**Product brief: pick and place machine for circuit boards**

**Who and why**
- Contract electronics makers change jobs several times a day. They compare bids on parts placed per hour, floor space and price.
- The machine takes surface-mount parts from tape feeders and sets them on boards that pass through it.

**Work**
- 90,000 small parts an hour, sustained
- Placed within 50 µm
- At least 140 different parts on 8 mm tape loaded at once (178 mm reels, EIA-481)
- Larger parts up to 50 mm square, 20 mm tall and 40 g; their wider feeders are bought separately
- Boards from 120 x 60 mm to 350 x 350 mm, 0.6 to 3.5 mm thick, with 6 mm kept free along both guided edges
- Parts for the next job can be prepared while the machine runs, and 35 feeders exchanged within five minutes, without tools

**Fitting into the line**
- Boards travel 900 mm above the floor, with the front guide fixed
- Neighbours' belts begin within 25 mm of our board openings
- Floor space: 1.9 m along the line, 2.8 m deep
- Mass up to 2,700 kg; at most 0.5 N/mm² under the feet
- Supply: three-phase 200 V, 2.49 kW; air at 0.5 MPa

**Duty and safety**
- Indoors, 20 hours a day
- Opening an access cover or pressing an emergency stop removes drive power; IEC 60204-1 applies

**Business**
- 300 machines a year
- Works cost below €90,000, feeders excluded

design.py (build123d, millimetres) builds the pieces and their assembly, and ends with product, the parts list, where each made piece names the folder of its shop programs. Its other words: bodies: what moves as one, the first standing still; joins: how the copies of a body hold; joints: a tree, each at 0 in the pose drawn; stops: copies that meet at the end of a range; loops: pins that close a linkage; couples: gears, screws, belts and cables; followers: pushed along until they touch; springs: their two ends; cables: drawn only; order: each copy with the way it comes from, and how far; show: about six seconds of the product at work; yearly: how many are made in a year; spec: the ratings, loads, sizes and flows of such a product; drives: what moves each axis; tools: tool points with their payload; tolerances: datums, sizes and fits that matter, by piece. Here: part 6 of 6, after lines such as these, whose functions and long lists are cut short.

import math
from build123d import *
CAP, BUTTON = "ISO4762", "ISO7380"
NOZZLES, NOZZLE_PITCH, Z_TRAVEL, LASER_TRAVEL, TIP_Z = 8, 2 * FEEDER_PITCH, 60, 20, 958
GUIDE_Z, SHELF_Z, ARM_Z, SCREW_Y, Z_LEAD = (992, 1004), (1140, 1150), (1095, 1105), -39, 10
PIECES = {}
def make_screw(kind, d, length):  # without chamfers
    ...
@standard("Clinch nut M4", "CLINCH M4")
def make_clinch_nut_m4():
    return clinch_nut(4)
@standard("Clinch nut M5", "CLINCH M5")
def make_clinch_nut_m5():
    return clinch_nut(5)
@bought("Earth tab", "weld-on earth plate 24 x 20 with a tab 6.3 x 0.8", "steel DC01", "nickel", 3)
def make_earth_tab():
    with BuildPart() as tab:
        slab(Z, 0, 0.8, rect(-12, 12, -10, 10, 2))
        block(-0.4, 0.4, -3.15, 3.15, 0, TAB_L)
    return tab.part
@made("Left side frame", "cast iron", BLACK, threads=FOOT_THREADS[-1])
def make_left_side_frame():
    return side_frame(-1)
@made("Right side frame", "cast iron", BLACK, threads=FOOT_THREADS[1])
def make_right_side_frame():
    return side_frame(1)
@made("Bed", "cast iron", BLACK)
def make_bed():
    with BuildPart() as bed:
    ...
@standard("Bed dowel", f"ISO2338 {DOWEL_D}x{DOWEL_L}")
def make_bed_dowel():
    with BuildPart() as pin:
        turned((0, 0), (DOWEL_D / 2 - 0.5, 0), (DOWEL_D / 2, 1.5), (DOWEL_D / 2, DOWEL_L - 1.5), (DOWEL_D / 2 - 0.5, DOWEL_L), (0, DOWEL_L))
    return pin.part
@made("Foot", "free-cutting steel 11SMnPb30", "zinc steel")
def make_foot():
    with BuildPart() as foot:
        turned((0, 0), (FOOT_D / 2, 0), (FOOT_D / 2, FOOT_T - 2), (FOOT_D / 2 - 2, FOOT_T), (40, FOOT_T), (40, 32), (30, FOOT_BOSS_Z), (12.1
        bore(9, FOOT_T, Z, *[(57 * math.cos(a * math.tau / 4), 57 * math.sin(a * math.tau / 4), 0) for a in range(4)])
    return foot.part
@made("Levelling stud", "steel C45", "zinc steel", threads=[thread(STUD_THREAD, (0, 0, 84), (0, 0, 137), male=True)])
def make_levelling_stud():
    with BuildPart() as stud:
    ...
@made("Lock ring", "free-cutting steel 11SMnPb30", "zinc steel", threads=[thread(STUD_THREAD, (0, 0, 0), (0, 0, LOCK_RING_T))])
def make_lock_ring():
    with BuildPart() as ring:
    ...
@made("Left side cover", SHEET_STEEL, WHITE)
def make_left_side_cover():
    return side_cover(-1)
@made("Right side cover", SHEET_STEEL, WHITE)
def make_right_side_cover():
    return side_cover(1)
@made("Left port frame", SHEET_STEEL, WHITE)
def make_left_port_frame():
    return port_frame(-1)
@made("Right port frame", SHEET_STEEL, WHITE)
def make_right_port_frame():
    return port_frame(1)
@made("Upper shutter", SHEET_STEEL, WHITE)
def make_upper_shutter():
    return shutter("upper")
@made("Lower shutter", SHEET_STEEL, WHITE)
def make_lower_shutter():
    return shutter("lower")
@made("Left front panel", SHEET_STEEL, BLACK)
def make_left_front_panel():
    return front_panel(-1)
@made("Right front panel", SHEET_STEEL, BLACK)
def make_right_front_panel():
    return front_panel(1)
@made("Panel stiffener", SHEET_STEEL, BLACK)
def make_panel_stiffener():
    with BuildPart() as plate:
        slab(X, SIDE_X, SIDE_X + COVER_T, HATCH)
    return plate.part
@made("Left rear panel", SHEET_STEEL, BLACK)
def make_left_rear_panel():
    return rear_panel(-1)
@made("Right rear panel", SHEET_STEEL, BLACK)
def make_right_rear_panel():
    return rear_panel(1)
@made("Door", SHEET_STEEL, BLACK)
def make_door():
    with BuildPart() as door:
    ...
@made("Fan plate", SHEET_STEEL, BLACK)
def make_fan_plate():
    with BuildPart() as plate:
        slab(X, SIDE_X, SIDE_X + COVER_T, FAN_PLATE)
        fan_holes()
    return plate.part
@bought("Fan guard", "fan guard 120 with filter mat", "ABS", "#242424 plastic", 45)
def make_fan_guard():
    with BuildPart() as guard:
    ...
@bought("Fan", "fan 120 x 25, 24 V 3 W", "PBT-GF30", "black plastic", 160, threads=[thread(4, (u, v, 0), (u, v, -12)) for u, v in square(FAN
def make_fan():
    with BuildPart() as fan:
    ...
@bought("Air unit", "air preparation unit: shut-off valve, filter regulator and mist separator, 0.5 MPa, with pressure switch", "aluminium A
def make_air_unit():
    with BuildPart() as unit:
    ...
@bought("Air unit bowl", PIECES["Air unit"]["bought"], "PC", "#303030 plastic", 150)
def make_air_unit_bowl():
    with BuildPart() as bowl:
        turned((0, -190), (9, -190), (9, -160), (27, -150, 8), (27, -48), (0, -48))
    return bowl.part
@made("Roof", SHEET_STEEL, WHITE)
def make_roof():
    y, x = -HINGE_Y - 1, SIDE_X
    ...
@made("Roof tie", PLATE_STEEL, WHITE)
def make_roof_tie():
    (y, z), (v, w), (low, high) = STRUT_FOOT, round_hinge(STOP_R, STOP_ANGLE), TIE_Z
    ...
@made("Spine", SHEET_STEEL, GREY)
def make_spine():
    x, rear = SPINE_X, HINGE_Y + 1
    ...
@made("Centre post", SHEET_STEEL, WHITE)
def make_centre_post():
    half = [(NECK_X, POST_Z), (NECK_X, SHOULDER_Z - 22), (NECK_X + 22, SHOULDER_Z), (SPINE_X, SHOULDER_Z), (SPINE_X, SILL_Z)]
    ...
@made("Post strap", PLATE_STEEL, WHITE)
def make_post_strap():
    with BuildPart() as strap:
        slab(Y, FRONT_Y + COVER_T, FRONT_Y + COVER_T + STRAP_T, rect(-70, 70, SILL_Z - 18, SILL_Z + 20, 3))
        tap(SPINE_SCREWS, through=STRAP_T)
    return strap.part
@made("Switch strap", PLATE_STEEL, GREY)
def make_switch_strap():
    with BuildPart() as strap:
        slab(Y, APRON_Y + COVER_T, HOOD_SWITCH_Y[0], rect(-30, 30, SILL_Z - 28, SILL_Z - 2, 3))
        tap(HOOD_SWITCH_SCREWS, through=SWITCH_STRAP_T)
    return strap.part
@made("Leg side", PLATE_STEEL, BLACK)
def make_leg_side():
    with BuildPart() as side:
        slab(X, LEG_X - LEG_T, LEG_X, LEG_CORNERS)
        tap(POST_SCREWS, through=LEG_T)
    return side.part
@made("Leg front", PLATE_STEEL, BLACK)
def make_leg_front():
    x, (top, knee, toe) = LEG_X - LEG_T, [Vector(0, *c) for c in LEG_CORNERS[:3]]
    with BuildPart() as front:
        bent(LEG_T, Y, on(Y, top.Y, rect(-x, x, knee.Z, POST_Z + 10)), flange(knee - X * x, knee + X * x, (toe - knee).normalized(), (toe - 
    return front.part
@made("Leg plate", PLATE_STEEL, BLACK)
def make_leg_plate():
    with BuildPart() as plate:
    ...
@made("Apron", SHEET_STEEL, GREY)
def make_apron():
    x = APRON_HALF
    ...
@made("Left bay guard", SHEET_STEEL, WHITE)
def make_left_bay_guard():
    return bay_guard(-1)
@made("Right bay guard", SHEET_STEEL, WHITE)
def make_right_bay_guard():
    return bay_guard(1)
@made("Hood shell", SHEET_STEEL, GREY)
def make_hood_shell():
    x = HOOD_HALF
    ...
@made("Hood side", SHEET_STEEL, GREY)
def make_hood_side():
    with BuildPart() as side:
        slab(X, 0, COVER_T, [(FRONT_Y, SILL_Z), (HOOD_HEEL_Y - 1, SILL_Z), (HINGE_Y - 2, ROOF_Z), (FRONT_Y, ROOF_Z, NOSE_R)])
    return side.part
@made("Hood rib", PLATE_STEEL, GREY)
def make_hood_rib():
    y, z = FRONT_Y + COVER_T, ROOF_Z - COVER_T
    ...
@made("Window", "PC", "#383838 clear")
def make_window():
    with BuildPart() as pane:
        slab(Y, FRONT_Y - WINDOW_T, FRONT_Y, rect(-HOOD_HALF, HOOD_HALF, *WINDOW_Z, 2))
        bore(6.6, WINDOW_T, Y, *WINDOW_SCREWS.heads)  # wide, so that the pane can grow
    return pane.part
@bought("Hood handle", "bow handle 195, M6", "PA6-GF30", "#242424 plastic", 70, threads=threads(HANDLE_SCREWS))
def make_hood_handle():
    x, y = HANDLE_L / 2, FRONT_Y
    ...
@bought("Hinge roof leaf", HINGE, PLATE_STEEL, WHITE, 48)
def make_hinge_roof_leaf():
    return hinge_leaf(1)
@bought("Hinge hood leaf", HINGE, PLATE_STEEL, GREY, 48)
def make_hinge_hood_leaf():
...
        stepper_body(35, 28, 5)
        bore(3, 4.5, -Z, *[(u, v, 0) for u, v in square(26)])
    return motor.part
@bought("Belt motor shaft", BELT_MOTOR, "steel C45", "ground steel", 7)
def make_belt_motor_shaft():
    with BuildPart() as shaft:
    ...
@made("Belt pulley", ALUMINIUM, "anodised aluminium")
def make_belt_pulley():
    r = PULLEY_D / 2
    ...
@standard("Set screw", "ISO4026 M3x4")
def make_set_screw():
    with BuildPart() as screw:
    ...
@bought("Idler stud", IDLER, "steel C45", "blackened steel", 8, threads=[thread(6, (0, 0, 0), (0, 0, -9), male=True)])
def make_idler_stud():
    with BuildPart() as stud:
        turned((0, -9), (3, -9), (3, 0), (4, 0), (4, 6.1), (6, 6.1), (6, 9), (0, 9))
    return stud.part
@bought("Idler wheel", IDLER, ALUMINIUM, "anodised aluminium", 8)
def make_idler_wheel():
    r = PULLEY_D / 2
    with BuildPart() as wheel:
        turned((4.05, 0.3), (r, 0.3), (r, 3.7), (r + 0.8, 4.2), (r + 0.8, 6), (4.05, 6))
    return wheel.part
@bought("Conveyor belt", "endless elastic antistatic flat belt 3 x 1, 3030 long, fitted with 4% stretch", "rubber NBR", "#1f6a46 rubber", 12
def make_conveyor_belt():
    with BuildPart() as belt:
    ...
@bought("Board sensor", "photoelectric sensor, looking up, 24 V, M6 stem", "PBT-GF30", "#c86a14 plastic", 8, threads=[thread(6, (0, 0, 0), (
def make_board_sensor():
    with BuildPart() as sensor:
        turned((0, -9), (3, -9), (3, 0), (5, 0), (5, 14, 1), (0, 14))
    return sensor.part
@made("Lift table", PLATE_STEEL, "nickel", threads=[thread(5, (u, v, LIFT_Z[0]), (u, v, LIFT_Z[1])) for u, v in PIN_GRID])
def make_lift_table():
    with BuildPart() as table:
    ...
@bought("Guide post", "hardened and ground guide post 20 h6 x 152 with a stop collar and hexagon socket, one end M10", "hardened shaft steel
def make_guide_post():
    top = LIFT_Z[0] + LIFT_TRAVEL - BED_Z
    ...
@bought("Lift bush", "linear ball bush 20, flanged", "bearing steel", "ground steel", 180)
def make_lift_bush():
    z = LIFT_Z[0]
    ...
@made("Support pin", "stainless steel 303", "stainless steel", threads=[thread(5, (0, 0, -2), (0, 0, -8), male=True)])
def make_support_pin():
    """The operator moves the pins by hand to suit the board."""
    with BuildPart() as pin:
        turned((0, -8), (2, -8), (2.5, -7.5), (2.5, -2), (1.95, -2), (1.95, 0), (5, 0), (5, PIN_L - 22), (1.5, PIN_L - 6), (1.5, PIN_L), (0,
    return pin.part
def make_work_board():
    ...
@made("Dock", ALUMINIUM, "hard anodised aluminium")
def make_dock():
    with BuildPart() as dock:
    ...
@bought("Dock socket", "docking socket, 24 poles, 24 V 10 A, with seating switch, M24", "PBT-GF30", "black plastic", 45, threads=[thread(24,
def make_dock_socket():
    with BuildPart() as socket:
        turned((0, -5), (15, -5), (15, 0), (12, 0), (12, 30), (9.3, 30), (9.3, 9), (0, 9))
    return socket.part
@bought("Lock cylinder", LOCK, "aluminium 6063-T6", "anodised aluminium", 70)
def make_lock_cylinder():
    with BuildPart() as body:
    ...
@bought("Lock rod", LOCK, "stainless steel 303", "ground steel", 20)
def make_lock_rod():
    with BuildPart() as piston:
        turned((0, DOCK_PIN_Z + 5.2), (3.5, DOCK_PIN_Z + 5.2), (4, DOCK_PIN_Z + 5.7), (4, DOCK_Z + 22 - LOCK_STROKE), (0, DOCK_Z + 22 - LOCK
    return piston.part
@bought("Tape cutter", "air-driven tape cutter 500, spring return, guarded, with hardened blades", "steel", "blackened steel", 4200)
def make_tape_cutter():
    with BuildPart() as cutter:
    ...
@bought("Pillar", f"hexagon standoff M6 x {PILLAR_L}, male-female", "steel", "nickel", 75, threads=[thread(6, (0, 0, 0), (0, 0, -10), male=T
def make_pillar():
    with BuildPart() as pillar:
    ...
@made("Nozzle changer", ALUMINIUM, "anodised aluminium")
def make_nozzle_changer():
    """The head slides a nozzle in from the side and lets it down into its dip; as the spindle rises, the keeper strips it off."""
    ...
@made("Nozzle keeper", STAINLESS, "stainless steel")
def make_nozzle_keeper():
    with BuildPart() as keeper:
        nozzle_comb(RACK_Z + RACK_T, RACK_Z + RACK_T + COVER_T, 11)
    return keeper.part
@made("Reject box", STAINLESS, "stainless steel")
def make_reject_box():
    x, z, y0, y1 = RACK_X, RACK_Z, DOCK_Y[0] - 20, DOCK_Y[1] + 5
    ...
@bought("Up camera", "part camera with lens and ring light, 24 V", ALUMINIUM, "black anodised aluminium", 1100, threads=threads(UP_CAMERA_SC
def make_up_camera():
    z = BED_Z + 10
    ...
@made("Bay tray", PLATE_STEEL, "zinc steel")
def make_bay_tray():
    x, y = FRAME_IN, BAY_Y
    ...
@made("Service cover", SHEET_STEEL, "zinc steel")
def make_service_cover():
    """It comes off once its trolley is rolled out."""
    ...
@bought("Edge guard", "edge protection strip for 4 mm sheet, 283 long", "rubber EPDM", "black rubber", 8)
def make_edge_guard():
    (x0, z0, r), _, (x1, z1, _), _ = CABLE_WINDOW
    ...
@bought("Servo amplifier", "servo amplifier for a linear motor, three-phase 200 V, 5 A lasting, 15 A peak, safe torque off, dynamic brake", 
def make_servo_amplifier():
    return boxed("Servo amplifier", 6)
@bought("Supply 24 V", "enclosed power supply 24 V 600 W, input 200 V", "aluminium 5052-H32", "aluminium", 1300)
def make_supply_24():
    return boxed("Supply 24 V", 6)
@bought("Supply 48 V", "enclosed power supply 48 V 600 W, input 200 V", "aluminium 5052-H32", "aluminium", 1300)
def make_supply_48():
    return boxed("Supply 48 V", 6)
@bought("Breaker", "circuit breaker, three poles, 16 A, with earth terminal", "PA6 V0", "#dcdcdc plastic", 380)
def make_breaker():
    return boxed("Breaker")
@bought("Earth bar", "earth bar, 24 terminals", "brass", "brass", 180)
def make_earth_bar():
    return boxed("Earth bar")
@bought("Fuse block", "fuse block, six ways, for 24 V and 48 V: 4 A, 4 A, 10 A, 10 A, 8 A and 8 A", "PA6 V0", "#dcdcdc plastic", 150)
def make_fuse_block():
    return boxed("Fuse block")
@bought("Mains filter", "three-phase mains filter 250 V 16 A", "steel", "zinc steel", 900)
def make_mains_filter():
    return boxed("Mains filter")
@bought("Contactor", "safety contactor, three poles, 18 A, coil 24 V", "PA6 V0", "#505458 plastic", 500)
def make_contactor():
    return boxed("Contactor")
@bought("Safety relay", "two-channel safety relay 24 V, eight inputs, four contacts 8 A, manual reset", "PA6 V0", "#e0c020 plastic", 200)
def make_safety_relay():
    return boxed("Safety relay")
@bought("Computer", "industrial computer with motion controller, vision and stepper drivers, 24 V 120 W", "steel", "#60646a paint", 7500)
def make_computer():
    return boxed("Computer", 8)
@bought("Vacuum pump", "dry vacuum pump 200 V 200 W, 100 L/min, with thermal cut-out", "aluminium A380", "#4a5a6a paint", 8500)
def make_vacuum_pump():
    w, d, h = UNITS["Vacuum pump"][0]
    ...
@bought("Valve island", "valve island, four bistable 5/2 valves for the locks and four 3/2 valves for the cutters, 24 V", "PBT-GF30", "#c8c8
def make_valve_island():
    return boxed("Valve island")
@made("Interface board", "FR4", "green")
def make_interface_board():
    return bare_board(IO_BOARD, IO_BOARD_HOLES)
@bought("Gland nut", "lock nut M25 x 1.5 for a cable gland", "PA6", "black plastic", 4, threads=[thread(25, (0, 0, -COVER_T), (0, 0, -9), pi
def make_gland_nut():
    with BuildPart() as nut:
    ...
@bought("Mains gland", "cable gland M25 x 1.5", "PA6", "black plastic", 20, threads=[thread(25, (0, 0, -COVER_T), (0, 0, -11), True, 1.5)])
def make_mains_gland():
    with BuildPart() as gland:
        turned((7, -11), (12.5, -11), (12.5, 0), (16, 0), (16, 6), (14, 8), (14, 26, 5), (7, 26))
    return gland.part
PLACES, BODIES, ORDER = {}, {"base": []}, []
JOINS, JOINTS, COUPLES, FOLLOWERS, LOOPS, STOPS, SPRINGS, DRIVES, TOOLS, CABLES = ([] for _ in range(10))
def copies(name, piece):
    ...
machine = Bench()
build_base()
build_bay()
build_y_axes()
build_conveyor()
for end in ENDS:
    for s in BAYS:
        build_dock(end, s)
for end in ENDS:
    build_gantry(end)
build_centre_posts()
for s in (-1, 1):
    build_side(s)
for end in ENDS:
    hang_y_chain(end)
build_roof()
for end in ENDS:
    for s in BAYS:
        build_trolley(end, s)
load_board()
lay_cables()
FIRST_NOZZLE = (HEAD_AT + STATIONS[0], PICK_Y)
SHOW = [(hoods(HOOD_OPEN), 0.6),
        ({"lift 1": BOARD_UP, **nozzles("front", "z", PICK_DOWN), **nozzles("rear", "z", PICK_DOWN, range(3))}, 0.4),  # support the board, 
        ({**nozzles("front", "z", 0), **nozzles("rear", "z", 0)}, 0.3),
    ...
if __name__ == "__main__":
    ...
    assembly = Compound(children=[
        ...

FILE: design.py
        *copies("Left table upright", make_left_table_upright()),  # Left table upright
        *copies("Drawer runner", make_drawer_runner()),  # Drawer runner
        *copies("Right trolley side", make_right_trolley_side()),  # Right trolley side
        *copies("Right table upright", make_right_table_upright()),  # Right table upright
        *copies("Scrap chute", make_scrap_chute()),  # Scrap chute
        *copies("Castor fork", make_castor_fork()),  # Castor fork
        *copies("Castor wheel", make_castor_wheel()),  # Castor wheel
        *copies("Castor tyre", make_castor_tyre()),  # Castor tyre
        *copies("Trolley handle", make_trolley_handle()),  # Trolley handle
        *copies("Grip", make_grip()),  # Grip
        *copies("Divider", make_divider()),  # Divider
        *copies("Reel rod", make_reel_rod()),  # Reel rod
        *copies("Reel comb", make_reel_comb()),  # Reel comb
        *copies("Reel arm", make_reel_arm()),  # Reel arm
        *copies("Reel bar", make_reel_bar()),  # Reel bar
        *copies("Feeder table", make_feeder_table()),  # Feeder table
        *copies("Dock pin", make_dock_pin()),  # Dock pin
        *copies("Trolley plug", make_trolley_plug()),  # Trolley plug
        *copies("Contact rail", make_contact_rail()),  # Contact rail
        *copies("Reel", make_reel()),  # Reel
        *copies("Lower tape", make_lower_tape()),  # Lower tape
        *copies("Upper tape", make_upper_tape()),  # Upper tape
        *copies("Feeder", make_feeder()),  # Feeder
        *copies("Feeder cover", make_feeder_cover()),  # Feeder cover
        *copies("Drawer", make_drawer()),  # Drawer
        *copies("Drawer front", make_drawer_front()),  # Drawer front
        *copies("Drawer pull", make_drawer_pull()),  # Drawer pull
        *copies("Dummy feeder", make_dummy_feeder()),  # Dummy feeder
        *copies("Narrow dummy feeder", make_narrow_dummy_feeder()),  # Narrow dummy feeder
        *copies("Work board", make_work_board()),  # Work board
        *copies("Button screw M3x8", make_screw(BUTTON, 3, 8)),  # Button screw M3x8
        *copies("Button screw M4x6", make_screw(BUTTON, 4, 6)),  # Button screw M4x6
        *copies("Button screw M4x8", make_screw(BUTTON, 4, 8)),  # Button screw M4x8
        *copies("Button screw M4x10", make_screw(BUTTON, 4, 10)),  # Button screw M4x10
        *copies("Button screw M4x20", make_screw(BUTTON, 4, 20)),  # Button screw M4x20
        *copies("Button screw M5x8", make_screw(BUTTON, 5, 8)),  # Button screw M5x8
        *copies("Button screw M5x10", make_screw(BUTTON, 5, 10)),  # Button screw M5x10
        *copies("Button screw M5x12", make_screw(BUTTON, 5, 12)),  # Button screw M5x12
        *copies("Button screw M6x12", make_screw(BUTTON, 6, 12)),  # Button screw M6x12
        *copies("Button screw M6x16", make_screw(BUTTON, 6, 16)),  # Button screw M6x16
        *copies("Button screw M6x20", make_screw(BUTTON, 6, 20)),  # Button screw M6x20
        *copies("Cap screw M2.5x10, thread lock", make_screw(CAP, 2.5, 10)),  # Cap screw M2.5x10, thread lock
        *copies("Cap screw M2.5x16, thread lock", make_screw(CAP, 2.5, 16)),  # Cap screw M2.5x16, thread lock
        *copies("Cap screw M3x6, thread lock", make_screw(CAP, 3, 6)),  # Cap screw M3x6, thread lock
        *copies("Cap screw M3x8, thread lock", make_screw(CAP, 3, 8)),  # Cap screw M3x8, thread lock
        *copies("Cap screw M3x10, thread lock", make_screw(CAP, 3, 10)),  # Cap screw M3x10, thread lock
        *copies("Cap screw M3x14, thread lock", make_screw(CAP, 3, 14)),  # Cap screw M3x14, thread lock
        *copies("Cap screw M3x16, thread lock", make_screw(CAP, 3, 16)),  # Cap screw M3x16, thread lock
        *copies("Cap screw M3x20, thread lock", make_screw(CAP, 3, 20)),  # Cap screw M3x20, thread lock
        *copies("Cap screw M3x30, thread lock", make_screw(CAP, 3, 30)),  # Cap screw M3x30, thread lock
        *copies("Cap screw M3x50, thread lock", make_screw(CAP, 3, 50)),  # Cap screw M3x50, thread lock
        *copies("Cap screw M4x8, thread lock", make_screw(CAP, 4, 8)),  # Cap screw M4x8, thread lock
        *copies("Cap screw M4x10, thread lock", make_screw(CAP, 4, 10)),  # Cap screw M4x10, thread lock
        *copies("Cap screw M4x12, thread lock", make_screw(CAP, 4, 12)),  # Cap screw M4x12, thread lock
        *copies("Cap screw M4x14, thread lock", make_screw(CAP, 4, 14)),  # Cap screw M4x14, thread lock
        *copies("Cap screw M4x16, thread lock", make_screw(CAP, 4, 16)),  # Cap screw M4x16, thread lock
        *copies("Cap screw M4x20, thread lock", make_screw(CAP, 4, 20)),  # Cap screw M4x20, thread lock
        *copies("Cap screw M4x30, thread lock", make_screw(CAP, 4, 30)),  # Cap screw M4x30, thread lock
        *copies("Cap screw M4x35, thread lock", make_screw(CAP, 4, 35)),  # Cap screw M4x35, thread lock
        *copies("Cap screw M5x12, thread lock", make_screw(CAP, 5, 12)),  # Cap screw M5x12, thread lock
        *copies("Cap screw M5x16, thread lock", make_screw(CAP, 5, 16)),  # Cap screw M5x16, thread lock
        *copies("Cap screw M5x20, thread lock", make_screw(CAP, 5, 20)),  # Cap screw M5x20, thread lock
        *copies("Cap screw M5x30, thread lock", make_screw(CAP, 5, 30)),  # Cap screw M5x30, thread lock
        *copies("Cap screw M6x14, thread lock", make_screw(CAP, 6, 14)),  # Cap screw M6x14, thread lock
        *copies("Cap screw M6x20, thread lock", make_screw(CAP, 6, 20)),  # Cap screw M6x20, thread lock
        *copies("Cap screw M6x25, thread lock", make_screw(CAP, 6, 25)),  # Cap screw M6x25, thread lock
        *copies("Cap screw M6x60, thread lock", make_screw(CAP, 6, 60)),  # Cap screw M6x60, thread lock
        *copies("Cap screw M6x70, thread lock", make_screw(CAP, 6, 70)),  # Cap screw M6x70, thread lock
        *copies("Cap screw M8x10, thread lock", make_screw(CAP, 8, 10)),  # Cap screw M8x10, thread lock
        *copies("Cap screw M8x20, thread lock", make_screw(CAP, 8, 20)),  # Cap screw M8x20, thread lock
        *copies("Cap screw M8x25, thread lock", make_screw(CAP, 8, 25)),  # Cap screw M8x25, thread lock
        *copies("Cap screw M8x45, thread lock", make_screw(CAP, 8, 45)),  # Cap screw M8x45, thread lock
        *copies("Cap screw M8x65, thread lock", make_screw(CAP, 8, 65)),  # Cap screw M8x65, thread lock
        *copies("Cap screw M10x30, thread lock", make_screw(CAP, 10, 30)),  # Cap screw M10x30, thread lock
        *copies("Cap screw M10x110, thread lock", make_screw(CAP, 10, 110)),  # Cap screw M10x110, thread lock
        *copies("Cap screw M16x50, thread lock", make_screw(CAP, 16, 50)),  # Cap screw M16x50, thread lock
    ])

product = {
    "name": "Twin-gantry SMT pick and place machine",
    "yearly": 300,
    "pieces": PIECES,
    "bodies": BODIES,
    "joins": JOINS,
    "joints": JOINTS,
    "stops": STOPS,
    "loops": LOOPS,
    "couples": COUPLES,
    "followers": FOLLOWERS,
    "springs": SPRINGS,
    "drives": DRIVES,
    "tools": TOOLS,
    # Mains, three-phase 200 V, 2.49 kVA, 16 A: cord (4 x 2.5 mm2 with earth) > gland > main switch > breaker > filter > 24 V supply and contactor.
    # Behind the contactor, 200 V: six servo amplifiers (5 A, 15 A peak; two Y coils and one X coil a gantry), the vacuum pump, the 48 V supply.
    # 48 V, 12.5 A: fuse block > Y and X chains > each head's driver (8 A), which feeds nine Z and eight theta motors, each by its own lead with encoder wires.
    #   An EtherCAT cable runs from the computer through both chains to each head's driver.
    # 24 V, 25 A: fuse block > computer (10 A: screen, cameras and, in the signal cable, each head board with valves, laser and mark camera), the computer's feeder ports
    #   (10 A, own lead: by dock socket, trolley plug and contact rail to the feeders), safety relay (4 A), interface board (4 A: tower, four fans, valve island, board sensors, selectors).
    # The Y encoders reach the junction box, the X encoder the head board; the signal cable takes them to the computer, whose bus runs to each amplifier.
    # Stop: two emergency stops, four hood switches and four trolley seating switches > two-channel safety relay; a start button resets it. It opens the
    #   contactor (all servo power) and, by a lead to each, the amplifiers' safe torque off inputs, and cuts the 24 V of the valves and of the computer's drivers
    #   for the belt, width and lift steppers. Each lift driver's brake output releases its motor's brake through the motor lead.
    #   Without power the amplifiers short the coils (dynamic brake), the springs lift the nozzles, the brakes hold the lift tables, the cutters open and the locks stay as they are.
    # Earth: cord > breaker's earth terminal > earth bar > plated tray > bare faces of the castings. Side covers, panels, doors, posts, aprons, spines, roof and hoods
    #   each have a welded tab and a lead; the hoods' leads cross their hinges to the roof. Beams and heads are earthed by their motor cables, the trolleys by their plugs.
    # Heat: the left door's fans blow into the bay, the right door's out of it.
    # Air, 0.5 MPa: plug nipple > air unit (its pressure switch goes to the computer) > valve island > locks and cutters. Vacuum: pump > chains > valves > swivel > hollow rotor > spindle > nozzle.
    "cables": CABLES,
    "order": ORDER,
    "show": [{"move": move, "seconds": seconds} for move, seconds in SHOW],
    "tolerances": {"together": [["Bed", "Left side frame"], ["Bed", "Right side frame"]]},  # the dowel holes are reamed once the base is squared
    "spec": {"grams": 2400000, "volts": 200, "watts": 2490,
             "flows": [{"of": "air", "bar": 0.85, "in": [*FIRST_NOZZLE, TIP_Z + 1], "out": [*FIRST_NOZZLE, ARM_Z[1] + 56], "bore": 0.9}]},  # suction, for one nozzle of sixteen
}
